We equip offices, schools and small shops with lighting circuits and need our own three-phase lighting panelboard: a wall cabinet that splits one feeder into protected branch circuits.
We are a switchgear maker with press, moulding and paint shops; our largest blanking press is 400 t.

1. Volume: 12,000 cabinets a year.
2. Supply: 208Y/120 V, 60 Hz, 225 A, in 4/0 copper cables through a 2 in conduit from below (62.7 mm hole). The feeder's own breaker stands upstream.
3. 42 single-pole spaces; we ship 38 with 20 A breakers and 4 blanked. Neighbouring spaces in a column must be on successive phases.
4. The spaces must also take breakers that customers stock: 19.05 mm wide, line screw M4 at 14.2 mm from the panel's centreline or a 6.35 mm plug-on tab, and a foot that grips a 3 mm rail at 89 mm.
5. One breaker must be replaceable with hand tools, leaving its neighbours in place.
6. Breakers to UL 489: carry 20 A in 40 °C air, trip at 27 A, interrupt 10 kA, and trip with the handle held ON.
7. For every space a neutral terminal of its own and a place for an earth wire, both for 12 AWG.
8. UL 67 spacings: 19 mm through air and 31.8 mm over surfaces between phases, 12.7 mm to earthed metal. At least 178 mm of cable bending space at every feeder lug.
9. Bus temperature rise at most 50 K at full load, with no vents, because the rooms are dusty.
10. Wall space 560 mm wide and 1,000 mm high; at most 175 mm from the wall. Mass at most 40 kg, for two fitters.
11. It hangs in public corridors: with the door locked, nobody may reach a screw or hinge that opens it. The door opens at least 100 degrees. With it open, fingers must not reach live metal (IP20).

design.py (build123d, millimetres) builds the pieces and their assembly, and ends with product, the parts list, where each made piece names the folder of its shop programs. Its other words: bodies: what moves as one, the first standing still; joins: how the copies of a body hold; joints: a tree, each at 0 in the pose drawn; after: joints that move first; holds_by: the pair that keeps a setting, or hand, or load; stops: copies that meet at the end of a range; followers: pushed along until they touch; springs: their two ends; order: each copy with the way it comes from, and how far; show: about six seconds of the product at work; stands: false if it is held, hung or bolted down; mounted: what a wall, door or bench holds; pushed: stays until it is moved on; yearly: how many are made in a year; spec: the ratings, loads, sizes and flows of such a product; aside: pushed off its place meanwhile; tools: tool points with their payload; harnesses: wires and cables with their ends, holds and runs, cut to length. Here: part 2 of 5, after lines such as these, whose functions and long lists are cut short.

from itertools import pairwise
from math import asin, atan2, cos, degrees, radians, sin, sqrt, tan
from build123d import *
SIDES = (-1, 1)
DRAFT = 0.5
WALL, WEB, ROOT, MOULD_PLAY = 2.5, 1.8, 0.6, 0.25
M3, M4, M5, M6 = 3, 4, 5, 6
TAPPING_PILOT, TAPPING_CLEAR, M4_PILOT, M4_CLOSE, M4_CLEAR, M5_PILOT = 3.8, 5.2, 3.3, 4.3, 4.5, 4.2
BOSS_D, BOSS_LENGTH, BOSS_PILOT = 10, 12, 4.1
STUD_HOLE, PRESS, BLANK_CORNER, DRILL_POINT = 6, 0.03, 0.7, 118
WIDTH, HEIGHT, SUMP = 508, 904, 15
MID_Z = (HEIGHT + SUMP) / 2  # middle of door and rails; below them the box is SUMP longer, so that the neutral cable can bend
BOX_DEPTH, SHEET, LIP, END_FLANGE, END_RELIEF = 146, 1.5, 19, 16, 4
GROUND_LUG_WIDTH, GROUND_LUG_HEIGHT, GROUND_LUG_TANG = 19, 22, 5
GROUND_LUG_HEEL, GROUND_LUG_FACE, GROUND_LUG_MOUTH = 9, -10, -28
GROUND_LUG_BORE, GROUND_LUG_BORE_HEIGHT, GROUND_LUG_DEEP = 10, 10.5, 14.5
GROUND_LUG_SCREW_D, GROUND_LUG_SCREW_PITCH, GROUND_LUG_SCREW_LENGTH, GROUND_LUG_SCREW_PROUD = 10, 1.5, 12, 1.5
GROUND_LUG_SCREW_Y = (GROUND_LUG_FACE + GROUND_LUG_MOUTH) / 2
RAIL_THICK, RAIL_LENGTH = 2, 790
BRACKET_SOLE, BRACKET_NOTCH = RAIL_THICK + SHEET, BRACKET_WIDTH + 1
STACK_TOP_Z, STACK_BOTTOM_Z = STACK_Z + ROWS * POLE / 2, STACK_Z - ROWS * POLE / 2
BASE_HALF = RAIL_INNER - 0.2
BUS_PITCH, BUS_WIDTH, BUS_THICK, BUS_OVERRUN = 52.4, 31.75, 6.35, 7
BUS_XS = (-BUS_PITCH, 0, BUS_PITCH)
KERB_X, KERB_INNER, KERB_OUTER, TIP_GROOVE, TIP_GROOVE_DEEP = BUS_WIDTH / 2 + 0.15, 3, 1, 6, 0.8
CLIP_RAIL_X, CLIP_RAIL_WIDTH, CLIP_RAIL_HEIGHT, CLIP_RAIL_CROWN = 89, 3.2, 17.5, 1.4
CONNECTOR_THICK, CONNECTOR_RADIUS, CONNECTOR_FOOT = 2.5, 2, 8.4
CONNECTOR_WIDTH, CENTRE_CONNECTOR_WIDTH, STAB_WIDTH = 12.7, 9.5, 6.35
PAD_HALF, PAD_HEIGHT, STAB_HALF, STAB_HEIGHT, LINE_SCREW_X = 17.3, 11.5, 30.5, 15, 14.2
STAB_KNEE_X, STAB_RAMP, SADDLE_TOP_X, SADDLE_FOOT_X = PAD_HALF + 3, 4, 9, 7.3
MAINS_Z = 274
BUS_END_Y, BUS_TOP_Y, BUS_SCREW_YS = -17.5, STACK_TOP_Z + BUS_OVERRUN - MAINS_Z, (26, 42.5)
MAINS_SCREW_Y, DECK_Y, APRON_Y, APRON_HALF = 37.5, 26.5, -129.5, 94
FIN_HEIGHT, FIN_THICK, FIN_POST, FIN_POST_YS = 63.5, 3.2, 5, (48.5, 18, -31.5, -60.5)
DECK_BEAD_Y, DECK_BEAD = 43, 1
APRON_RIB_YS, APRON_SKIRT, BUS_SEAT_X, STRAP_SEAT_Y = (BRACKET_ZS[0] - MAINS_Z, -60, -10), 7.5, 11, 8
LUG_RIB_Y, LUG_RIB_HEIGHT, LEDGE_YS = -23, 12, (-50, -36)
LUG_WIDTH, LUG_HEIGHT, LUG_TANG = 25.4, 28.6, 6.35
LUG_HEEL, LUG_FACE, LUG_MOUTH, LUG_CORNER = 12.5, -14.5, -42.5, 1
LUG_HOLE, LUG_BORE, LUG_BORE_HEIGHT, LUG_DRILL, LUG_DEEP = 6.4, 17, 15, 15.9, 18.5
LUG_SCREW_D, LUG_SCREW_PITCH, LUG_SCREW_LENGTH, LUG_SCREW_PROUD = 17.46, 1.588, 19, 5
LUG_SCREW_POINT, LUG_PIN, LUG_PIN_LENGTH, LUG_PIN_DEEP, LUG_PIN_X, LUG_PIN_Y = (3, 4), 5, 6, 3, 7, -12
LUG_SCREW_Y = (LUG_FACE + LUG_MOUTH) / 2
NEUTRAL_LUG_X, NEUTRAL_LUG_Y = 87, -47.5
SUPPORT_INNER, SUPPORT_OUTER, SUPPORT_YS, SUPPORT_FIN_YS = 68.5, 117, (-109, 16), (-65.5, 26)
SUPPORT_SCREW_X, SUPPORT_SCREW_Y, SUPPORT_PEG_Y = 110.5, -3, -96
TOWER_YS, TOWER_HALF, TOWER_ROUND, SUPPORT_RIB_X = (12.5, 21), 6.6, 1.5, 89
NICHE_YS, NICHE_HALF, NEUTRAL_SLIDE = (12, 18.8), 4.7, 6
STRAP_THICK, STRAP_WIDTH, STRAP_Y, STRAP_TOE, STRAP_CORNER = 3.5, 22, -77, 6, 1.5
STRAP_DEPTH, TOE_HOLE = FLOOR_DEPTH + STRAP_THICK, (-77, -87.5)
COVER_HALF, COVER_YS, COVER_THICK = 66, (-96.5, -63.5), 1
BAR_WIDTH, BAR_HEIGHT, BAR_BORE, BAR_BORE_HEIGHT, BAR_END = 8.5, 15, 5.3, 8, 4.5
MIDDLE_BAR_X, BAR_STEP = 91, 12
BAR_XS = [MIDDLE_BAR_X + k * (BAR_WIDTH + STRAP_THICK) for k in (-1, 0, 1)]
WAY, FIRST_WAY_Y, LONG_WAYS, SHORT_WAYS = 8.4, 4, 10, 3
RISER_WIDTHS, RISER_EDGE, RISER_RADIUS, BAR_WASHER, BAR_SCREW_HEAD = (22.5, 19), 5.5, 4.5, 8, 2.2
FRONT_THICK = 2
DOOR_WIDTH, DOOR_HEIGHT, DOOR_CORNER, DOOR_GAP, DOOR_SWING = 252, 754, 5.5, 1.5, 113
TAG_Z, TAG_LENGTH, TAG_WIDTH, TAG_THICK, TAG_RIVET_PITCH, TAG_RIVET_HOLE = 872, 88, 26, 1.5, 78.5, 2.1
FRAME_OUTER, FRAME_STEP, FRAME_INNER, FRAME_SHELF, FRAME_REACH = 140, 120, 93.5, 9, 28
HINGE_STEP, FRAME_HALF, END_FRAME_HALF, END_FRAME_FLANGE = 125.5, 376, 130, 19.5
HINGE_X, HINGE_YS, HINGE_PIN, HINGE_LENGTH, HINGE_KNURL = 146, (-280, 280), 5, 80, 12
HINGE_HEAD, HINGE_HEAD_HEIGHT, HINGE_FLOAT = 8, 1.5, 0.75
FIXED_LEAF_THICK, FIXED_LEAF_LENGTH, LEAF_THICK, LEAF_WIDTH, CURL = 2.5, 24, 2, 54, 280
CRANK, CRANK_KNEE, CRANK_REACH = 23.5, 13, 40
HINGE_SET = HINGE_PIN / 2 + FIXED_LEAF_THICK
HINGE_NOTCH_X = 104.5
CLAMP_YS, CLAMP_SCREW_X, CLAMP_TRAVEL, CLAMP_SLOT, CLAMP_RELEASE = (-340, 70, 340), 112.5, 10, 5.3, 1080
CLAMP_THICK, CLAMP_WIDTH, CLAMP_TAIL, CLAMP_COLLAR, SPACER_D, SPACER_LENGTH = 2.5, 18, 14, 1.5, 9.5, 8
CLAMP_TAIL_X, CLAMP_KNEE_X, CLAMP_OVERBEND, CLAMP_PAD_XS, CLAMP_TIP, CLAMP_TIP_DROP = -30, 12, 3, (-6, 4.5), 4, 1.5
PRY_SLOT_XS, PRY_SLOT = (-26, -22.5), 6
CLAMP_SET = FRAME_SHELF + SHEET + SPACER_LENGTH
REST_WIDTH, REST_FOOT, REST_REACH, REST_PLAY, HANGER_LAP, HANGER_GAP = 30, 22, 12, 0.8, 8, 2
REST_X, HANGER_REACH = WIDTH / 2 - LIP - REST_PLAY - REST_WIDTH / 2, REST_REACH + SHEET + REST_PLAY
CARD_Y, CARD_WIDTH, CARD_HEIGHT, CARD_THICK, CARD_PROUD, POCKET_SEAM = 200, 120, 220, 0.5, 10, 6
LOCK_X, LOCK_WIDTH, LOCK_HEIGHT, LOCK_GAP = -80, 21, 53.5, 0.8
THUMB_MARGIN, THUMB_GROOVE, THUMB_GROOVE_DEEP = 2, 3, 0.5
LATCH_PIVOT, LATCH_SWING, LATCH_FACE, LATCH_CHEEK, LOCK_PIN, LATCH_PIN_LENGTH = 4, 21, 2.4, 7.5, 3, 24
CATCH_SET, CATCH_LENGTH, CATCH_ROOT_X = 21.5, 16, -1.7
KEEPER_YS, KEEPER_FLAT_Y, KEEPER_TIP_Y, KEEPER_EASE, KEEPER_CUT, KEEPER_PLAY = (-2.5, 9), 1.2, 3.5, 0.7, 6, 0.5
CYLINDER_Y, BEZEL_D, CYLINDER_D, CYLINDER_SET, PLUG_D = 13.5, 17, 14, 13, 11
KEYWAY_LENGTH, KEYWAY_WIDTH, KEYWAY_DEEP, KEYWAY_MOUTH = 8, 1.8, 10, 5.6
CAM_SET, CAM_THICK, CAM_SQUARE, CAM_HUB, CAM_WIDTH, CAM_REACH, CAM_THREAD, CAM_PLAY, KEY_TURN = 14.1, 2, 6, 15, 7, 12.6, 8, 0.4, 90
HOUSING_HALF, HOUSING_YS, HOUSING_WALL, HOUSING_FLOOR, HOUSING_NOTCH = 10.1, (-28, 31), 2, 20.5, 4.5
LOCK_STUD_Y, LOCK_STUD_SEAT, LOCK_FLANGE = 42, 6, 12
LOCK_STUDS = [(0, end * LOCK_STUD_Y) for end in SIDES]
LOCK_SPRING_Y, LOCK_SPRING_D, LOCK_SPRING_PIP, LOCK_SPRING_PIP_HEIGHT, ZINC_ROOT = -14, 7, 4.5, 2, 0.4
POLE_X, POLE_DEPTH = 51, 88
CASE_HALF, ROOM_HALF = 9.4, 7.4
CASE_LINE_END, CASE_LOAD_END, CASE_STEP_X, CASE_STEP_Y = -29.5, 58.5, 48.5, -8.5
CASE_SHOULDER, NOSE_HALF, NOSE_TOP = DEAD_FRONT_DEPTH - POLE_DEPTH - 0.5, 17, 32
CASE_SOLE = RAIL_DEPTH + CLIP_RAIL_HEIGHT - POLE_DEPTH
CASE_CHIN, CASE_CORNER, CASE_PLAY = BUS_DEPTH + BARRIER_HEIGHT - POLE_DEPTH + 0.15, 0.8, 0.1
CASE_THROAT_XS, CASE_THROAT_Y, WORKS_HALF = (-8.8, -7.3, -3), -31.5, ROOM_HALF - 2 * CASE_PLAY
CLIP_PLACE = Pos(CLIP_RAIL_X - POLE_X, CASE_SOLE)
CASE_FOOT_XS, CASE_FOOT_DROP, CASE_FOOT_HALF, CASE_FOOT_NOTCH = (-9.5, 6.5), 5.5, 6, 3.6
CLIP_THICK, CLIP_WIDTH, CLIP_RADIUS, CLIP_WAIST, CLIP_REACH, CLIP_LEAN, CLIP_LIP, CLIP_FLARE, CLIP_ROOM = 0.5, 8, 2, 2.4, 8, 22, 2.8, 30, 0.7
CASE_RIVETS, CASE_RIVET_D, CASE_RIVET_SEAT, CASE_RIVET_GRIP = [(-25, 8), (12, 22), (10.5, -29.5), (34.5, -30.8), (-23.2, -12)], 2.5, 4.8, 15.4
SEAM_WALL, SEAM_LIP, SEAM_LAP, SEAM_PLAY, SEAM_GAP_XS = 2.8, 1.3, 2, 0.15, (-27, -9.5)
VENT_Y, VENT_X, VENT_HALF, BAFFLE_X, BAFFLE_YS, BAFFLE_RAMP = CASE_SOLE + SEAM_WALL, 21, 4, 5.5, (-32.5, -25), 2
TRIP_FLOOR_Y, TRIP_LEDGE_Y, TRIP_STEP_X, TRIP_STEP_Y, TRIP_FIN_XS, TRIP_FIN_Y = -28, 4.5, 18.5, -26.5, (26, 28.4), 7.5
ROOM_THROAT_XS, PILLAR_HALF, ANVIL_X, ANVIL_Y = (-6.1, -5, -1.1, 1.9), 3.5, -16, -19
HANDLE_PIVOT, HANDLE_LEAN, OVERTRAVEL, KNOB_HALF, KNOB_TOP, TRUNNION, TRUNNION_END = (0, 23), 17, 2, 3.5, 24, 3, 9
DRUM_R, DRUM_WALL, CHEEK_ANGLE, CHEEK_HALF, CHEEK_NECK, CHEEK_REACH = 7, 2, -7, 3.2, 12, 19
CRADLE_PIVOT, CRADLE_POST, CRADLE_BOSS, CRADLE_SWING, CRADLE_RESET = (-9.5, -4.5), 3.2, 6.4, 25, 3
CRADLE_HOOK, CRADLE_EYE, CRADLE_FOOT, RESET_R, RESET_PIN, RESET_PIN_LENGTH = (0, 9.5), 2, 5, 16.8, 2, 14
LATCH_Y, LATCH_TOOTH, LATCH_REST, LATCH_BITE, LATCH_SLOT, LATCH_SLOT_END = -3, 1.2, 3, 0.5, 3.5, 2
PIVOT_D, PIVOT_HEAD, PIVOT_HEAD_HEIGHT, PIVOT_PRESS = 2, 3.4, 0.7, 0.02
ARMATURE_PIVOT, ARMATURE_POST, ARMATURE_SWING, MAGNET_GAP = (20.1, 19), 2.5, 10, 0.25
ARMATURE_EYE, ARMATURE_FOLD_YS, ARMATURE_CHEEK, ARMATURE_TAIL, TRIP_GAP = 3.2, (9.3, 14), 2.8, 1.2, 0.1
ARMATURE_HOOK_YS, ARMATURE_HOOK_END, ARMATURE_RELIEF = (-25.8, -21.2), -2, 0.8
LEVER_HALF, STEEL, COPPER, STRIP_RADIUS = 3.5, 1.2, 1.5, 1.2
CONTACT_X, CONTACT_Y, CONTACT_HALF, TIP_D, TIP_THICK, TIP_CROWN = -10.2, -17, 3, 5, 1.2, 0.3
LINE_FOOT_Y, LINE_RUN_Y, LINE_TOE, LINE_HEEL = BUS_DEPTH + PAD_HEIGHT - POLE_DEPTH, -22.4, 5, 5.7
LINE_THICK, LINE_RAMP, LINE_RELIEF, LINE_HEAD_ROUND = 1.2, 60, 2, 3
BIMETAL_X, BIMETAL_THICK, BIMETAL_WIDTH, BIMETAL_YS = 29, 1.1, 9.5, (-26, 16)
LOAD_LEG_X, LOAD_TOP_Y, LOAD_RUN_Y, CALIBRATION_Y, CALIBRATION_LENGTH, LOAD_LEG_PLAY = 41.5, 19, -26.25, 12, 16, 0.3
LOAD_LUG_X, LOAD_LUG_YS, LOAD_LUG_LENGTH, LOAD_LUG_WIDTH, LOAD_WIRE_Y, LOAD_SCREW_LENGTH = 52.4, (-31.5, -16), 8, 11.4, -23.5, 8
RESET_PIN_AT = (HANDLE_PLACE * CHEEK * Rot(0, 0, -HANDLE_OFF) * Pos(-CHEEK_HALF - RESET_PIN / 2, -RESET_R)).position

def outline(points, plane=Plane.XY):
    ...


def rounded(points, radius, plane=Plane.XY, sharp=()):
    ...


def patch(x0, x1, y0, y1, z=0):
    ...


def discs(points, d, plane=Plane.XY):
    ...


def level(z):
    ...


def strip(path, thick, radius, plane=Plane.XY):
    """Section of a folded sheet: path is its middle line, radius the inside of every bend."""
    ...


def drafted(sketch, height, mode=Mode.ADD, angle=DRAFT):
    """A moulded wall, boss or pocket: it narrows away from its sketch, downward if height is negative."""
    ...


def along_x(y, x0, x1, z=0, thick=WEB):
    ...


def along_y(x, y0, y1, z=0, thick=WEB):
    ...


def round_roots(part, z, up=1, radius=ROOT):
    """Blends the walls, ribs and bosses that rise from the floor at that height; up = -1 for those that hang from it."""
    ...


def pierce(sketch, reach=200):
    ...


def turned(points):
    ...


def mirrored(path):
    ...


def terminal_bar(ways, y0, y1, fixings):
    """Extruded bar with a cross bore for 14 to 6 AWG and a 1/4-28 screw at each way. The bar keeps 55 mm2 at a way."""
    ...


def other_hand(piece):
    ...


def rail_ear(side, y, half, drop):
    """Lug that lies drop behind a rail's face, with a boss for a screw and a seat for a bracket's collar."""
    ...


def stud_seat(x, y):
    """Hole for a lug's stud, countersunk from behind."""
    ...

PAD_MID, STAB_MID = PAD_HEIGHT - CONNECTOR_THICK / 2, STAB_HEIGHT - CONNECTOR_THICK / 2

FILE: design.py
STAB_PATH = [(STAB_HALF, STAB_MID), (STAB_KNEE_X + STAB_RAMP, STAB_MID), (STAB_KNEE_X, PAD_MID)]
OUTER_CONNECTOR_PATH = [(BUS_PITCH + CONNECTOR_FOOT, CONNECTOR_THICK / 2), (BUS_PITCH - CONNECTOR_FOOT, CONNECTOR_THICK / 2), (BUS_PITCH - CONNECTOR_FOOT, STAB_MID),
                        *mirrored(STAB_PATH)[1:]]
CENTRE_CONNECTOR_PATH = mirrored([*STAB_PATH, (SADDLE_TOP_X, PAD_MID), (SADDLE_FOOT_X, CONNECTOR_THICK / 2)])


def connector(path, width):
    """Pad tapped M4 for two bolt-on breakers, between two 1/4 in stabs for plug-on ones."""
    with BuildPart() as part:
        extrude(strip(path, CONNECTOR_THICK, CONNECTOR_RADIUS, Plane.XZ), width / 2, both=True)
        for side in SIDES:
            for edge in SIDES:
                notch = [(PAD_HALF, STAB_WIDTH / 2), (STAB_HALF + 1, STAB_WIDTH / 2), (STAB_HALF + 1, width), (PAD_HALF, width)]
                pierce(rounded([(side * x, edge * y) for x, y in notch], BLANK_CORNER))
        pierce(discs([(side * LINE_SCREW_X, 0) for side in SIDES], M4))
    return part.part


def make_outer_connector():
    with BuildPart() as part:
        add(connector(OUTER_CONNECTOR_PATH, CONNECTOR_WIDTH))
        pierce(discs([(BUS_PITCH, 0)], M4_CLEAR))
    return part.part


def make_centre_connector():
    with BuildPart() as part:
        add(connector(CENTRE_CONNECTOR_PATH, CENTRE_CONNECTOR_WIDTH))
        pierce(discs([(0, 0)], M4_CLEAR))
    return part.part


# Mains end and neutral

def make_mains_base():
    """Carries the bars' lower ends and the neutral strap, with a fin between the lugs; Z = 0 on the rails."""
    top, edge, lap, flank = STACK_BOTTOM_Z - MAINS_Z, APRON_HALF - WALL / 2, DECK_Y + WALL, LUG_WIDTH / 2 + 0.2
    screws = [(x, y) for x in BUS_XS for y in BUS_SCREW_YS] + [(side * BUS_PITCH / 2, STRAP_Y) for side in SIDES]
    with BuildPart() as part:
        extrude(patch(-APRON_HALF, APRON_HALF, APRON_Y, lap), -WALL)
        # Skirts and cross ribs
        for side in SIDES:
            drafted(along_y(side * edge, APRON_Y, lap, -WALL, WALL), -APRON_SKIRT)
        for y in APRON_RIB_YS:
            drafted(along_x(y, -edge, edge, -WALL), -APRON_SKIRT)
        extrude(patch(-BASE_HALF, BASE_HALF, DECK_Y, top), WALL)
        # Blind bosses cover the tips of the live screws
        drafted(discs(screws, BOSS_D), -BOSS_LENGTH)
        round_roots(part, -WALL, -1)
        round_roots(part, 0, -1)
        # Phase fins, with the posts that the ejectors push
        with BuildSketch(mode=Mode.PRIVATE) as fins:
            with GridLocations(BUS_PITCH, 0, 2, 1):
                add([along_y(0, FIN_POST_YS[-1], FIN_POST_YS[0], thick=FIN_THICK), discs([(0, y) for y in FIN_POST_YS], FIN_POST)])
        drafted(fins.sketch, FIN_HEIGHT)
        # The lugs rest on a hollow ledge, between cross ribs that brace the fins
        drafted(patch(-COVER_HALF, COVER_HALF, *LEDGE_YS), WALL + BUS_THICK)
        for side in SIDES:
            drafted(along_x(LUG_RIB_Y, side * flank, side * (BUS_PITCH - flank), thick=WALL), LUG_RIB_HEIGHT)
        round_roots(part, 0)
        drafted(patch(WALL - COVER_HALF, COVER_HALF - WALL, LEDGE_YS[0] + WALL, LEDGE_YS[1] - WALL, -WALL), WALL + BUS_THICK, Mode.SUBTRACT)
        round_roots(part, BUS_THICK, -1)
        for side in SIDES:
            extrude(along_x(DECK_BEAD_Y, side * SUPPORT_INNER, side * APRON_HALF, WALL), DECK_BEAD)
            extrude(along_y(side * APRON_HALF, lap, top, WALL), DECK_BEAD)
            rail_ear(side, MAINS_SCREW_Y, BASE_HALF, RAIL_THICK)
            rail_ear(side, APRON_RIB_YS[0], APRON_HALF, BRACKET_SOLE)
            # Seats under the bars and the strap
            extrude(along_x(STRAP_Y + side * STRAP_SEAT_Y, -COVER_HALF, COVER_HALF), WALL)
            for x in BUS_XS:
                extrude(along_y(x + side * BUS_SEAT_X, BUS_END_Y, DECK_Y), WALL)
        extrude(discs(screws, BOSS_D), WALL)
        drafted(discs(screws, BOSS_PILOT, level(WALL)), -BOSS_LENGTH, Mode.SUBTRACT)
    return part.part


BAR_SEATS = [(x, STRAP_THICK + k * BAR_STEP) for k, x in enumerate(BAR_XS)]
LONG_TIE_Y, SHORT_TIE_Y = FIRST_WAY_Y - LONG_WAYS * WAY, FIRST_WAY_Y - SHORT_WAYS * WAY
TIES = [(-1, LONG_TIE_Y), (1, SHORT_TIE_Y)]
INNER_BAR_FIXINGS = [(side * BAR_XS[0], y) for side, y in TIES]


def niches():
    with BuildPart() as part:
        for x, seat in BAR_SEATS:
            inner = SUPPORT_INNER + FIN_THICK if x == BAR_XS[0] else x - NICHE_HALF
            drafted(patch(inner, x + NICHE_HALF, *NICHE_YS), WALL + seat + BAR_HEIGHT + MOULD_PLAY)
    return part.part


def neutral_support(rib_ways):
    """Floor, fin and three niches that take the neutral bars' upper ends; Z = 0 on the rail."""
    (y0, y1), (f0, f1), t1 = SUPPORT_YS, SUPPORT_FIN_YS, TOWER_YS[1]
    fin, corner, r = SUPPORT_INNER + FIN_THICK / 2, BAR_XS[-1] + TOWER_HALF, FIN_POST / 2
    with BuildPart() as part:
        with BuildSketch() as floor:
            Polygon((SUPPORT_INNER, y0), (SUPPORT_OUTER, y0), (SUPPORT_OUTER, y1), (corner, y1), (corner, t1), (BASE_HALF, t1), (BASE_HALF, f1), (SUPPORT_INNER, f1), align=None)
            fillet(floor.vertices().group_by(Axis.X)[-1], 2)
        extrude(amount=WALL)
        drafted(along_y(fin, f0 + r, f1, WALL, FIN_THICK), FIN_HEIGHT - WALL)
        # A stepped rib lies under the bars after each of these ways
        for k in rib_ways:
            for x, seat in BAR_SEATS:
                drafted(along_x(FIRST_WAY_Y - (k + 0.5) * WAY, x - BAR_WIDTH / 2, BAR_XS[-1] + 2, WALL, WALL), seat)
        round_roots(part, WALL)
        drafted(discs([(fin + 1, y) for y in (f0 + r, FIN_POST_YS[2], f1 - r - 0.2)], FIN_POST, level(WALL)), FIN_HEIGHT - WALL)
        for x, seat in BAR_SEATS:
            inner = SUPPORT_INNER + r if x == BAR_XS[0] else x - TOWER_HALF
            with BuildPart() as tower:
                drafted(patch(inner, x + TOWER_HALF, *TOWER_YS, WALL), seat + BAR_HEIGHT + WEB)
                fillet(tower.edges().group_by(Axis.Z)[-1].sort_by(Axis.Y)[-1], TOWER_ROUND)
        # A low rib runs from the niches to the deck
        extrude(along_y(SUPPORT_RIB_X, t1 - 1, f1, WALL), DECK_BEAD)
        add(niches(), mode=Mode.SUBTRACT)
        extrude(discs([(SUPPORT_SCREW_X, SUPPORT_PEG_Y)], TAPPING_PILOT - 0.2), -RAIL_THICK)
        pierce(discs([(SUPPORT_SCREW_X, SUPPORT_SCREW_Y)], TAPPING_CLEAR))
        # Grooves clear the tip of the inner bar's screw as the bars slide up into their niches
        with BuildSketch(level(WALL)):
            with Locations(*[(BAR_XS[0], y - NEUTRAL_SLIDE / 2) for _, y in TIES]):
                SlotCenterToCenter(NEUTRAL_SLIDE, TIP_GROOVE, rotation=90)
        extrude(amount=-TIP_GROOVE_DEEP, mode=Mode.SUBTRACT)
    return part.part


def make_right_neutral_support():
    return neutral_support([0])


def make_left_neutral_support():
    return other_hand(neutral_support([0, 2 * SHORT_WAYS]))


def lug_section(heel, face, mouth, tang, height):
    return rounded([(heel, 0), (heel, tang), (face, tang), (face, height), (mouth, height), (mouth, 0)], LUG_CORNER, Plane.YZ)


LUG_SECTION = (LUG_HEEL, LUG_FACE, LUG_MOUTH, LUG_TANG, LUG_HEIGHT)
GROUND_LUG_SECTION = (GROUND_LUG_HEEL, GROUND_LUG_FACE, GROUND_LUG_MOUTH, GROUND_LUG_TANG, GROUND_LUG_HEIGHT)


def make_main_lug():
    """For one cable of 6 AWG to 300 kcmil; the feeder of this cabinet is 4/0 copper. The screw's point reaches to within 2.5 of the bore's floor.
    Its tang is a lug M6, with the origin under the hole; a pin in its sole keeps it from turning."""
    tip = LUG_DRILL / 2 / tan(radians(DRILL_POINT / 2))
    with BuildPart() as part:
        extrude(lug_section(*LUG_SECTION), LUG_WIDTH / 2, both=True)
        pierce(discs([(0, 0)], LUG_HOLE))
        pierce(discs([(0, LUG_BORE_HEIGHT)], LUG_BORE, Plane.XZ))
        extrude(discs([(0, LUG_SCREW_Y)], LUG_SCREW_D, level(LUG_HEIGHT)), -LUG_DEEP, mode=Mode.SUBTRACT)
        # The tap drill's point dimples the bore's floor
        with Locations((0, LUG_SCREW_Y, LUG_HEIGHT - LUG_DEEP - tip / 2)):
            Cone(0, LUG_DRILL / 2, tip, mode=Mode.SUBTRACT)
        extrude(discs([(LUG_PIN_X, LUG_PIN_Y)], TAPPING_CLEAR), LUG_PIN_DEEP, mode=Mode.SUBTRACT)
    return part.part


def make_ground_lug():
    """For the feeder's earth wire, 4 AWG at 225 A; its tang is a lug M6."""
    with BuildPart() as part:
        extrude(lug_section(*GROUND_LUG_SECTION), GROUND_LUG_WIDTH / 2, both=True)
        pierce(discs([(0, 0)], LUG_HOLE))
        pierce(discs([(0, GROUND_LUG_BORE_HEIGHT)], GROUND_LUG_BORE, Plane.XZ))
        extrude(discs([(0, GROUND_LUG_SCREW_Y)], GROUND_LUG_SCREW_D, level(GROUND_LUG_HEIGHT)), -GROUND_LUG_DEEP, mode=Mode.SUBTRACT)
    return part.part


def make_neutral_strap():
    """Crosses under the feeder from the neutral lug to the left bars. The inner bars lie on it; a riser folded up at each end carries the other two."""
    low, high, top = STRAP_Y - STRAP_WIDTH / 2, STRAP_Y + STRAP_WIDTH / 2, SHORT_TIE_Y + WAY
    inner, outer, seat = BAR_XS[0] - STRAP_TOE + 1, BAR_XS[0] + STRAP_TOE, NEUTRAL_LUG_X + LUG_WIDTH / 2
    heel, foot = [y + RISER_EDGE - width for (_, y), width in zip(TIES, RISER_WIDTHS)]
    riser, relief = (BAR_XS[1] + BAR_XS[2]) / 2, foot - STRAP_THICK
    root = riser - RISER_RADIUS - STRAP_THICK
    # Under the cover it is wider, and so keeps its section at the screws
    belly = mirrored([(-BUS_PITCH - STRAP_TOE, low), (-BUS_PITCH, low - STRAP_TOE)])
    fold = [(root, STRAP_THICK / 2), (riser, STRAP_THICK / 2), (riser, STRAP_THICK + 2 * BAR_STEP + BAR_HEIGHT)]
    with BuildPart() as part:
        extrude(rounded([(-root, heel), (-outer, low - STRAP_TOE), (-SUPPORT_INNER, low - STRAP_TOE), (-SUPPORT_INNER, low), *belly, (seat, low),
                         (seat, relief), (root, relief), (root, top), (inner, top), (inner, high), (-root, high)], STRAP_CORNER, sharp=[(-root, heel)]), STRAP_THICK)
        # Beside its screw holes the left riser keeps 65 mm2 for 225 A, the right one 52 mm2 for nine ways of 20 A
        for (side, _), width, edge in zip(TIES, RISER_WIDTHS, (heel, foot)):
            extrude(strip([(side * x, z) for x, z in fold], STRAP_THICK, RISER_RADIUS, Plane.XZ.offset(-edge - width / 2)), width / 2, both=True)
        pierce(discs([(y, z + BAR_BORE_HEIGHT) for _, y in TIES for _, z in BAR_SEATS[1:]], M4, Plane.YZ))
        stud_seat(NEUTRAL_LUG_X, NEUTRAL_LUG_Y)
        pierce(discs([(NEUTRAL_LUG_X + LUG_PIN_X, NEUTRAL_LUG_Y + LUG_PIN_Y)], LUG_PIN))
        pierce(discs([(side * BUS_PITCH / 2, STRAP_Y) for side in SIDES], TAPPING_CLEAR))
        pierce(discs(INNER_BAR_FIXINGS, M4))
        # The toe's hole is spare
        pierce(discs([TOE_HOLE], M5_PILOT))
    return part.part


def make_neutral_cover():
    with BuildPart() as part:
        extrude(patch(-COVER_HALF, COVER_HALF, *COVER_YS), COVER_THICK)
        pierce(discs([(side * BUS_PITCH / 2, STRAP_Y) for side in SIDES], TAPPING_CLEAR))
    return part.part


def neutral_layout(last, tied):
    """Way 0 is at the origin, with a spare one above it; a tied bar is screwed down on the strap at its last place."""
    ways = [-k * WAY for k in range(-1, last + (not tied))]
    return ways, -last * WAY - BAR_END, WAY + BAR_END, [-last * WAY] * tied


def make_long_neutral_bar():
    return terminal_bar(*neutral_layout(LONG_WAYS, True))


def make_long_outer_neutral_bar():
    return terminal_bar(*neutral_layout(LONG_WAYS, False))


def make_short_neutral_bar():
    return terminal_bar(*neutral_layout(SHORT_WAYS, True))


def make_short_middle_neutral_bar():
    return terminal_bar(*neutral_layout(SHORT_WAYS, False))


def make_short_outer_neutral_bar():
    return terminal_bar(*neutral_layout(2 * SHORT_WAYS, False))


# Front

def make_trim():
    with BuildPart() as part:
        with BuildSketch():
            with Locations((0, -SUMP / 2)):
                RectangleRounded(WIDTH, HEIGHT, 1)
            RectangleRounded(DOOR_WIDTH + 2 * DOOR_GAP, DOOR_HEIGHT + 2 * DOOR_GAP, DOOR_CORNER + DOOR_GAP, mode=Mode.SUBTRACT)
            with Locations((0, TAG_Z - MID_Z)), GridLocations(TAG_RIVET_PITCH, 0, 2, 1):
                Circle(TAG_RIVET_HOLE / 2, mode=Mode.SUBTRACT)
        extrude(amount=FRONT_THICK)
    return part.part


def make_door():
    with BuildPart() as part:
        with BuildSketch():
            RectangleRounded(DOOR_WIDTH, DOOR_HEIGHT, DOOR_CORNER)
            with Locations((LOCK_X, 0)):
                Rectangle(LOCK_WIDTH, LOCK_HEIGHT, mode=Mode.SUBTRACT)
        extrude(amount=FRONT_THICK)
    return part.part


def make_tag():
    with BuildPart() as part:
        with BuildSketch():
            Rectangle(TAG_LENGTH, TAG_WIDTH)
            with GridLocations(TAG_RIVET_PITCH, 0, 2, 1):
                Circle(TAG_RIVET_HOLE / 2, mode=Mode.SUBTRACT)
        extrude(amount=TAG_THICK)
    return part.part


END_FRAME_PATH = [(END_FRAME_FLANGE, -SHEET / 2), (SHEET / 2, -SHEET / 2), (SHEET / 2, -FRAME_REACH)]
REST_PATH = [(REST_FOOT, -SHEET / 2), (SHEET / 2, -SHEET / 2), (SHEET / 2, -REST_REACH)]
HANGER_PATH = [(-REST_FOOT, -SHEET / 2), (-SHEET / 2, -SHEET / 2), (-SHEET / 2, -HANGER_REACH - SHEET / 2), (HANGER_LAP + HANGER_GAP, -HANGER_REACH - SHEET / 2)]


def side_frame(side, step):
    """Shelf for the clamp screws and wall down to the dead front; spot welded to the trim."""
    mid = SHEET / 2
    path = [(FRAME_OUTER, -mid), (step + mid, -mid), (step + mid, -FRAME_SHELF - mid), (FRAME_INNER + mid, -FRAME_SHELF - mid), (FRAME_INNER + mid, -FRAME_REACH)]
    with BuildPart() as part:
        extrude(strip([(side * x, z) for x, z in path], SHEET, SHEET, Plane.XZ), FRAME_HALF, both=True)
        with BuildSketch() as slots:
            with Locations(*[(side * (CLAMP_SCREW_X - CLAMP_TRAVEL / 2), y) for y in CLAMP_YS]):
                SlotCenterToCenter(CLAMP_TRAVEL, CLAMP_SLOT)
        pierce(slots.sketch)
        with BuildSketch(Plane.YZ) as guides:
            with Locations(*[(y, -CLAMP_SET - CLAMP_THICK / 2 - 0.15) for y in CLAMP_YS]):
                Rectangle(CLAMP_TAIL + 0.5, CLAMP_THICK + 0.3)
        pierce(guides.sketch)
    return part.part


def make_hinge_frame():
    """It stays about 1 clear of the shut door, so that the hinges can't bind; the cranked leaves swing through its two notches."""
    with BuildPart() as part:
        add(side_frame(1, HINGE_STEP))
        for y in HINGE_YS:
            pierce(patch(HINGE_NOTCH_X, FRAME_OUTER, y - LEAF_WIDTH / 2 - 2, y + LEAF_WIDTH / 2 + 2))
    return part.part


def make_strike_frame():
    """Its flange stops the door, and a tooth in its wall holds the catch; the tooth's ramp of 45 degrees lifts the catch as the door shuts."""
    (low, high), under, mouth, back = KEEPER_YS, -CATCH_SET + LOCK_PIN / 2 + KEEPER_PLAY, -FRAME_SHELF - 2 * SHEET, -CATCH_SET - LOCK_PIN / 2 - 1
    keeper = [(low, under), (KEEPER_FLAT_Y, under), (KEEPER_TIP_Y, under + KEEPER_EASE), (KEEPER_TIP_Y, mouth + low - KEEPER_TIP_Y), (low, mouth), (high, mouth), (high, back), (low, back)]
    with BuildPart() as part:
        add(side_frame(-1, FRAME_STEP))
        pierce(outline(keeper, Plane.YZ.offset(-FRAME_INNER)), KEEPER_CUT)
        extrude(patch(-FRAME_INNER - KEEPER_CUT, -FRAME_INNER + 1, low, high, -FRAME_SHELF), -2 * SHEET, mode=Mode.SUBTRACT)
    return part.part


def make_end_frame():
    """Closes the recess above and below, across the side frames' ends."""
    with BuildPart() as part:
        extrude(strip(END_FRAME_PATH, SHEET, SHEET, Plane.YZ), END_FRAME_HALF, both=True)
    return part.part


def make_trim_rest():
    """One in each lower corner takes the front's weight on the box's lower lip, and locates it between the side lips."""
    with BuildPart() as part:
        extrude(strip(REST_PATH, SHEET, SHEET, Plane.YZ), REST_WIDTH / 2, both=True)
    return part.part


def make_trim_hook():
    """One in each upper corner reaches behind the box's top lip, so that an unclamped front can't tip off, and locates it sideways."""
    with BuildPart() as part:
        extrude(strip(HANGER_PATH, SHEET, SHEET, Plane.YZ), REST_WIDTH / 2, both=True)
    return part.part


def make_fixed_leaf():
    """Two knuckles curled tight on the pin, whose axis is Y. The door rests on the lower one; the float above takes up the welds' scatter."""
    bore, half, gap = HINGE_PIN / 2, HINGE_LENGTH / 2, LEAF_WIDTH / 2 + 0.05
    with BuildPart() as part:
        extrude(patch(0, FIXED_LEAF_LENGTH, -half, half, bore), FIXED_LEAF_THICK)
        revolve(outline(mirrored([(half, bore), (half, HINGE_SET)]), Plane.YZ), Axis((0, 0, 0), (0, -1, 0)), CURL)
        pierce(patch(-HINGE_SET - 1, HINGE_SET + 1, -gap, gap + HINGE_FLOAT))
    return part.part


KNUCKLE_BORE = HINGE_PIN / 2 + 0.1
CRANK_PATH = [(KNUCKLE_BORE + LEAF_THICK / 2, 0), (KNUCKLE_BORE + LEAF_THICK / 2, -CRANK), (-CRANK_KNEE, -CRANK), (-CRANK, -CRANK_KNEE),
              (-CRANK, HINGE_SET - LEAF_THICK / 2), (-CRANK_REACH, HINGE_SET - LEAF_THICK / 2)]


def make_cranked_leaf():
    """Reaches round the trim's edge to the door's back."""
    with BuildPart() as part:
        extrude(strip(CRANK_PATH, LEAF_THICK, LEAF_THICK, Plane.XZ), LEAF_WIDTH / 2, both=True)
        revolve(patch(KNUCKLE_BORE, KNUCKLE_BORE + LEAF_THICK, -LEAF_WIDTH / 2, LEAF_WIDTH / 2), Axis((0, 0, 0), (0, -1, 0)), CURL)
    return part.part


KNURL_R = HINGE_PIN / 2 + 0.04
HINGE_PIN_PROFILE = [(0, HINGE_HEAD_HEIGHT), (HINGE_HEAD / 2 - 0.6, HINGE_HEAD_HEIGHT), (HINGE_HEAD / 2, HINGE_HEAD_HEIGHT - 0.6), (HINGE_HEAD / 2, 0),
                     (KNURL_R, 0), (KNURL_R, -HINGE_KNURL), (HINGE_PIN / 2, -HINGE_KNURL - 0.2),
                     (HINGE_PIN / 2, 0.8 - HINGE_LENGTH), (HINGE_PIN / 2 - 0.5, -HINGE_LENGTH), (0, -HINGE_LENGTH)]


def make_hinge_pin():
    """The knurl under its head bites in the fixed leaf's upper knuckle."""
    with BuildPart() as part:
        turned(HINGE_PIN_PROFILE)
    return part.part


CLAMP_HEEL_X, CLAMP_TOE_X = (WIDTH / 2 - LIP - CLAMP_SCREW_X + x for x in CLAMP_PAD_XS)
CLAMP_NOSE = CLAMP_SET - SHEET - CLAMP_THICK / 2
CLAMP_PATH = [(CLAMP_TAIL_X, -CLAMP_THICK / 2), (CLAMP_KNEE_X, -CLAMP_THICK / 2), (CLAMP_HEEL_X, CLAMP_NOSE), (CLAMP_TOE_X, CLAMP_NOSE),
              (CLAMP_TOE_X + CLAMP_TIP, CLAMP_NOSE - CLAMP_TIP_DROP)]


def make_clamp_bar():
    """Tempered leaf, overbent at its knee. Screwed down solid on its spacer, it presses the box's lip with 35 N; the origin is at the M5 thread."""
    shoulder = FRAME_INNER + SHEET + CLAMP_TRAVEL + 0.5 - CLAMP_SCREW_X
    with BuildPart() as part:
        extrude(strip(CLAMP_PATH, CLAMP_THICK, 2 * CLAMP_THICK, Plane.XZ), CLAMP_WIDTH / 2, both=True)
        for side in SIDES:
            pierce(patch(CLAMP_TAIL_X, shoulder, side * CLAMP_TAIL / 2, side * CLAMP_WIDTH))
        extrude(discs([(0, 0)], M5 + CLAMP_THICK), -CLAMP_THICK - CLAMP_COLLAR)
        pierce(discs([(0, 0)], M5))
        # Screwdriver slot
        pierce(along_x(0, *PRY_SLOT_XS, thick=PRY_SLOT))
    return part.part


def make_directory_pocket():
    """Clear pocket, open at the top."""
    w, h = CARD_WIDTH / 2 + 0.2, CARD_HEIGHT / 2
    with BuildPart() as part:
        extrude(patch(-w - POCKET_SEAM, w + POCKET_SEAM, -h - POCKET_SEAM, h - CARD_PROUD), -CARD_THICK - 0.5)
        extrude(patch(-w, w, -h, h), -CARD_THICK - 0.1, mode=Mode.SUBTRACT)
    return part.part


def make_directory_card():
    with BuildPart() as part:
        with BuildSketch():
            RectangleRounded(CARD_WIDTH, CARD_HEIGHT, 2)
        extrude(amount=-CARD_THICK)
    return part.part

# Lock; the origin is the middle of the door's opening, on the door's back

def lock_housing_casting():
    """Die-cast frame on two weld studs. The ends of the notch in its side stop the catch; the cam turns in behind that side."""
    (y0, y1), wall = HOUSING_YS, HOUSING_WALL
    outer, deep = HOUSING_HALF + wall, HOUSING_FLOOR + wall
    lift = (CATCH_SET - LATCH_PIVOT) * sin(radians(LATCH_SWING))
    with BuildPart() as part:
        drafted(patch(-outer, outer, y0 - wall, y1 + wall), -deep, angle=1)
        with BuildSketch():
            SlotCenterToCenter(2 * LOCK_STUD_Y, LOCK_FLANGE, rotation=90)
        extrude(amount=-WALL)
        round_roots(part, -WALL, -1)
        drafted(patch(-HOUSING_HALF, HOUSING_HALF, y0, y1), -HOUSING_FLOOR, Mode.SUBTRACT, 1)
        round_roots(part, -HOUSING_FLOOR)
        # A pip keeps the spring's foot from the floor's open edge
        drafted(discs([(0, LOCK_SPRING_Y)], LOCK_SPRING_PIP, level(-HOUSING_FLOOR)), LOCK_SPRING_PIP_HEIGHT, angle=5)
        fillet(part.edges(Select.LAST).sort_by(Axis.Z)[0], ZINC_ROOT)
        extrude(patch(-outer, outer, LOCK_SPRING_Y + LOCK_SPRING_D, y1 + wall, -HOUSING_FLOOR), -wall, mode=Mode.SUBTRACT)
        drafted(patch(-outer - 1, 0, -LOCK_PIN / 2 - 0.05, lift + LOCK_PIN / 2 + 0.07, -deep), HOUSING_NOTCH, Mode.SUBTRACT, 1)
        drafted(patch(-outer - 1, outer + 1, CYLINDER_Y - CAM_WIDTH / 2 - CAM_PLAY, y1 + wall + 1, -deep), deep - CAM_SET + CAM_PLAY, Mode.SUBTRACT, 1)
        pierce(discs(LOCK_STUDS, M4_CLOSE))
        extrude(discs(LOCK_STUDS, LOCK_STUD_SEAT), -1, mode=Mode.SUBTRACT)
    return part.part


def make_lock_housing():
    with BuildPart() as part:
        add(lock_housing_casting())
        pierce(discs([(0, -LATCH_PIVOT)], LOCK_PIN - PRESS, Plane.YZ))
    return part.part


def latch_casting():
    """Flush rocker: a press on its lower end lifts the catch and tips the upper end out as a pull."""
    w, h = LOCK_WIDTH / 2 - LOCK_GAP, LOCK_HEIGHT / 2 - LOCK_GAP
    with BuildPart() as part:
        extrude(patch(-w, w, -h, h), LATCH_FACE)
        fillet(part.edges().filter_by(Axis.Y).group_by(Axis.Z)[-1], 1.2)
        # Thumb groove
        extrude(patch(THUMB_MARGIN - w, w - THUMB_MARGIN, THUMB_MARGIN - h, THUMB_MARGIN + THUMB_GROOVE - h, LATCH_FACE), -THUMB_GROOVE_DEEP, mode=Mode.SUBTRACT)
        drafted(discs([(0, CYLINDER_Y)], CYLINDER_D + 4), -CYLINDER_SET, angle=1)
        # The pivot pin passes through the catch's leg and a cheek; a pip holds the spring
        drafted(patch(-w, CATCH_ROOT_X + 0.4, -LOCK_PIN, LOCK_PIN), -CATCH_SET - LOCK_PIN, angle=1.2)
        drafted(patch(w - WALL, w, -LOCK_PIN, LOCK_PIN), -LATCH_CHEEK, angle=2.5)
        drafted(discs([(0, LOCK_SPRING_Y)], LOCK_SPRING_PIP), -LOCK_SPRING_PIP_HEIGHT, angle=5)
        round_roots(part, 0, -1, ZINC_ROOT)
        drafted(discs([(0, CYLINDER_Y)], CYLINDER_D - 0.5, level(-CYLINDER_SET)), CYLINDER_SET + LATCH_FACE, Mode.SUBTRACT, 1.5)
    return part.part


def make_latch():
    with BuildPart() as part:
        add(latch_casting())
        pierce(discs([(0, CYLINDER_Y)], CYLINDER_D))
        pierce(discs([(0, -LATCH_PIVOT)], LOCK_PIN + 0.1, Plane.YZ))
        pierce(discs([(0, -CATCH_SET)], LOCK_PIN - PRESS, Plane.YZ))
    return part.part


def make_lock_cylinder():
    face, bore, ribs = LATCH_FACE + 1, PLUG_D / 2 + 0.05, (CYLINDER_D + 3 * PRESS) / 2
    with BuildPart() as part:
        turned([(bore + 0.5, face), (BEZEL_D / 2 - 0.8, face), (BEZEL_D / 2, LATCH_FACE), (ribs, LATCH_FACE), (ribs, -CYLINDER_SET),
                (bore, -CYLINDER_SET), (bore, face - 1.55), (bore + 0.5, face - 1.55)])
    return part.part


def make_lock_plug():
    face, r, collar = LATCH_FACE + 1, PLUG_D / 2, -CYLINDER_SET - 0.05
    with BuildPart() as part:
        turned([(0, face), (r + 0.5, face), (r + 0.5, face - 1.5), (r, face - 1.5), (r, collar), (r + 1, collar), (r + 1, -CAM_SET), (0, -CAM_SET)])
        extrude(patch(-CAM_SQUARE / 2, CAM_SQUARE / 2, -CAM_SQUARE / 2, CAM_SQUARE / 2, -CAM_SET), -CAM_THICK + 0.2)
        # Keyway with its lead-in
        extrude(along_x(0, -KEYWAY_LENGTH / 2, KEYWAY_LENGTH / 2, face, KEYWAY_WIDTH), -KEYWAY_DEEP, mode=Mode.SUBTRACT)
        with Locations((0, 0, face - 0.5)):
            Cone(1, KEYWAY_MOUTH / 2, 1, mode=Mode.SUBTRACT)
        extrude(discs([(0, 0)], M4, level(-CAM_SET - CAM_THICK)), CAM_THREAD, mode=Mode.SUBTRACT)
    return part.part


def make_lock_cam():
    with BuildPart() as part:
        with BuildSketch():
            Circle(CAM_HUB / 2)
            with Locations((-CAM_REACH / 2, 0)):
                RectangleRounded(CAM_REACH, CAM_WIDTH, 1)
            Rectangle(CAM_SQUARE + 0.1, CAM_SQUARE + 0.1, mode=Mode.SUBTRACT)
        extrude(amount=-CAM_THICK)
    return part.part


# Breaker. The contact arm hangs in the handle, and the toggle spring joins it to the cradle: the arm snaps over
# when the handle carries its pivot across the spring, or when the freed cradle carries the spring across its pivot.
# Pivots, reset pin and latch are greased

LINE_POST_X, LINE_HOLE_X = CONTACT_X - TIP_THICK - LINE_THICK / 2, LINE_SCREW_X - POLE_X
LINE_KNEE_X, LINE_KNEE_Y, LINE_FIT = LINE_HOLE_X + LINE_HEEL, LINE_FOOT_Y + LINE_THICK / 2, LINE_THICK / 2 + CASE_PLAY
LINE_STRAP_PATH = [(LINE_HOLE_X - LINE_TOE, LINE_KNEE_Y), (LINE_KNEE_X, LINE_KNEE_Y), (LINE_KNEE_X + (LINE_RUN_Y - LINE_KNEE_Y) / tan(radians(LINE_RAMP)), LINE_RUN_Y),
                   (LINE_POST_X, LINE_RUN_Y), (LINE_POST_X, CONTACT_Y + CONTACT_HALF)]
LOAD_TIP_X = BIMETAL_X + BIMETAL_THICK + COPPER / 2
LOAD_STRAP_PATH = [(LOAD_TIP_X, CALIBRATION_Y - M3 / 2 - 1), (LOAD_TIP_X, LOAD_TOP_Y), (LOAD_LEG_X, LOAD_TOP_Y), (LOAD_LEG_X, LOAD_RUN_Y), (LOAD_LUG_X + LOAD_LUG_LENGTH / 2, LOAD_RUN_Y)]
HOOK_BACK_X, LOAD_SEAT_X = BIMETAL_X + BIMETAL_THICK + TRIP_GAP + STEEL, LOAD_LEG_X + COPPER / 2
LATCH_X, RETURN_X = (ARMATURE_PIVOT[0] + side * STEEL / 2 for side in SIDES)
CRADLE_SOLE = [(LATCH_X - CRADLE_FOOT, LATCH_Y - LATCH_REST), (LATCH_X, LATCH_Y - LATCH_REST)]
HUB_HALF, PIVOT_SEAT = STEEL / 2 + CASE_PLAY, WORKS_HALF - CASE_PLAY - PIVOT_HEAD_HEIGHT
CALIBRATION_PLACE = Pos(LOAD_TIP_X + COPPER / 2 + CALIBRATION_LENGTH, CALIBRATION_Y)


def spots(place, *points):
    return [(place * Pos(*p)).position for p in points]


def swung(pivot, angle):
    return Pos(*pivot) * Rot(0, 0, angle) * Pos(-Vector(pivot))


def reset_pin_at(fall):
    return spots(swung(CRADLE_PIVOT, -fall), RESET_PIN_AT)[0]


def clip_jaw(y, out=0):
    """A point on the middle line of the rail clip's leaning jaw, or out beside it."""
    return CLIP_WAIST / 2 + out + (CLIP_REACH + y) * tan(radians(CLIP_LEAN)), y


CASE_OUTLINE = [(CASE_LINE_END, CASE_CHIN), *zip(CASE_THROAT_XS, (CASE_CHIN, CASE_THROAT_Y, CASE_THROAT_Y)), (0, CASE_SOLE), (CASE_LOAD_END, CASE_SOLE),
                (CASE_LOAD_END, CASE_STEP_Y), (CASE_STEP_X, CASE_STEP_Y), (CASE_STEP_X, CASE_SHOULDER),
                *mirrored([(NOSE_HALF, CASE_SHOULDER), (NOSE_HALF, NOSE_TOP)]), (CASE_LINE_END, CASE_SHOULDER)]


def seam_lap(play=0):
    """The outer half of the wall, wherever the seam faces the bus: down the line end, round the arc chute and along the sole to the foot.
    It leaves out the line strap's groove."""
    left, right = SEAM_GAP_XS
    with BuildSketch() as sketch:
        add(rounded(CASE_OUTLINE, CASE_CORNER))
        if play:
            offset(amount=play)
        add(offset(outline(CASE_OUTLINE), -SEAM_LIP - play, mode=Mode.PRIVATE), mode=Mode.SUBTRACT)
        add(patch(CASE_LINE_END - 1, CLIP_RAIL_X - POLE_X + CASE_FOOT_XS[0] - WALL + play, CASE_SOLE - 1, CASE_SHOULDER - WALL + play), mode=Mode.INTERSECT)
        add(along_x(CASE_CHIN, left + play, right - play, thick=2 * WALL), mode=Mode.SUBTRACT)
    return sketch.sketch


def breaker_block(side):
    """The outside of case or cover, with the foot that straddles the base's rail; they part on Z = 0."""
    (heel, toe), low, notch = CASE_FOOT_XS, -CASE_FOOT_DROP, CASE_FOOT_NOTCH / 2
    foot = [(heel, low), (heel, WALL), (toe, WALL), (toe, low), *mirrored([(notch, low), (notch, WALL / 2)])]
    with BuildPart() as part:
        drafted(rounded(CASE_OUTLINE, CASE_CORNER), side * CASE_HALF)
        drafted(CLIP_PLACE * rounded(foot, CASE_CORNER), side * CASE_FOOT_HALF)
        extrude(discs(CASE_RIVETS, CASE_RIVET_SEAT, level(side * CASE_RIVET_GRIP / 2)), side * WALL, mode=Mode.SUBTRACT)
    return part.part


def chamber():
    """Room for the mechanism. A block backs the fixed contact, with a rivet's pillar beside it, a pillar stops the cradle past its latch, and a baffle leads the arc gas under the trip unit.
    A fin hangs from the roof as the seat of the armature's spring. The far wall stops the armature's hook, and leaves the bimetal's tip 7.8 of travel.
    The seam over the load strap is 6.6 long, as creepage to the dead front."""
    fit, (under, lip), ((_, line_y), (top_x, top_y), *_, (corner_x, corner_y)) = COPPER / 2 + CASE_PLAY, BAFFLE_YS, CASE_RIVETS
    wall, roof, sill, anvil = CASE_LINE_END + SEAM_WALL, CASE_SHOULDER - WALL, LINE_RUN_Y - LINE_FIT, LINE_POST_X - LINE_FIT
    leg, top, (fin0, fin1) = LOAD_SEAT_X - CASE_PLAY, LOAD_TOP_Y + fit, TRIP_FIN_XS
    back = spots(swung(ARMATURE_PIVOT, ARMATURE_SWING), (HOOK_BACK_X, ARMATURE_HOOK_YS[0]))[0].X + BIMETAL_WIDTH / 2 * tan(radians(DRAFT))
    pillar, p = reset_pin_at(-CRADLE_RESET).X - LEVER_HALF, PILLAR_HALF
    throat = zip(ROOM_THROAT_XS, (sill, CASE_THROAT_Y + SEAM_WALL, CASE_THROAT_Y + SEAM_WALL, VENT_Y))
    with BuildSketch() as sketch:
        add(rounded([(wall, roof), (wall, line_y + p), (pillar, line_y + p), (pillar, line_y - p), (wall, line_y - p),
                     (wall, corner_y + p), (corner_x + p, corner_y + p), (corner_x + p, ANVIL_Y), (ANVIL_X, ANVIL_Y),
                     (ANVIL_X, CONTACT_Y + CONTACT_HALF), (anvil, CONTACT_Y + CONTACT_HALF), (anvil, sill), *throat, (VENT_X, VENT_Y), (VENT_X, under),
                     (BAFFLE_X + BAFFLE_RAMP, under), (BAFFLE_X, lip), (BAFFLE_X + WALL, lip), (BAFFLE_X + WALL, TRIP_STEP_Y), (TRIP_STEP_X, TRIP_STEP_Y),
                     (TRIP_STEP_X + BAFFLE_RAMP, TRIP_FLOOR_Y), (back, TRIP_FLOOR_Y), (back, TRIP_LEDGE_Y), (leg, TRIP_LEDGE_Y), (leg, top),
                     (fin1, top), (fin1, TRIP_FIN_Y), (fin0, TRIP_FIN_Y), (fin0, roof),
                     (top_x + p, roof), (top_x + p, top_y - p), (top_x - p, top_y - p), (top_x - p, roof)], ROOT, sharp=[(anvil, sill), (leg, TRIP_LEDGE_Y)]))
        with Locations(HANDLE_PIVOT):
            Circle(DRUM_R + MOULD_PLAY + CASE_PLAY)
    return sketch.sketch
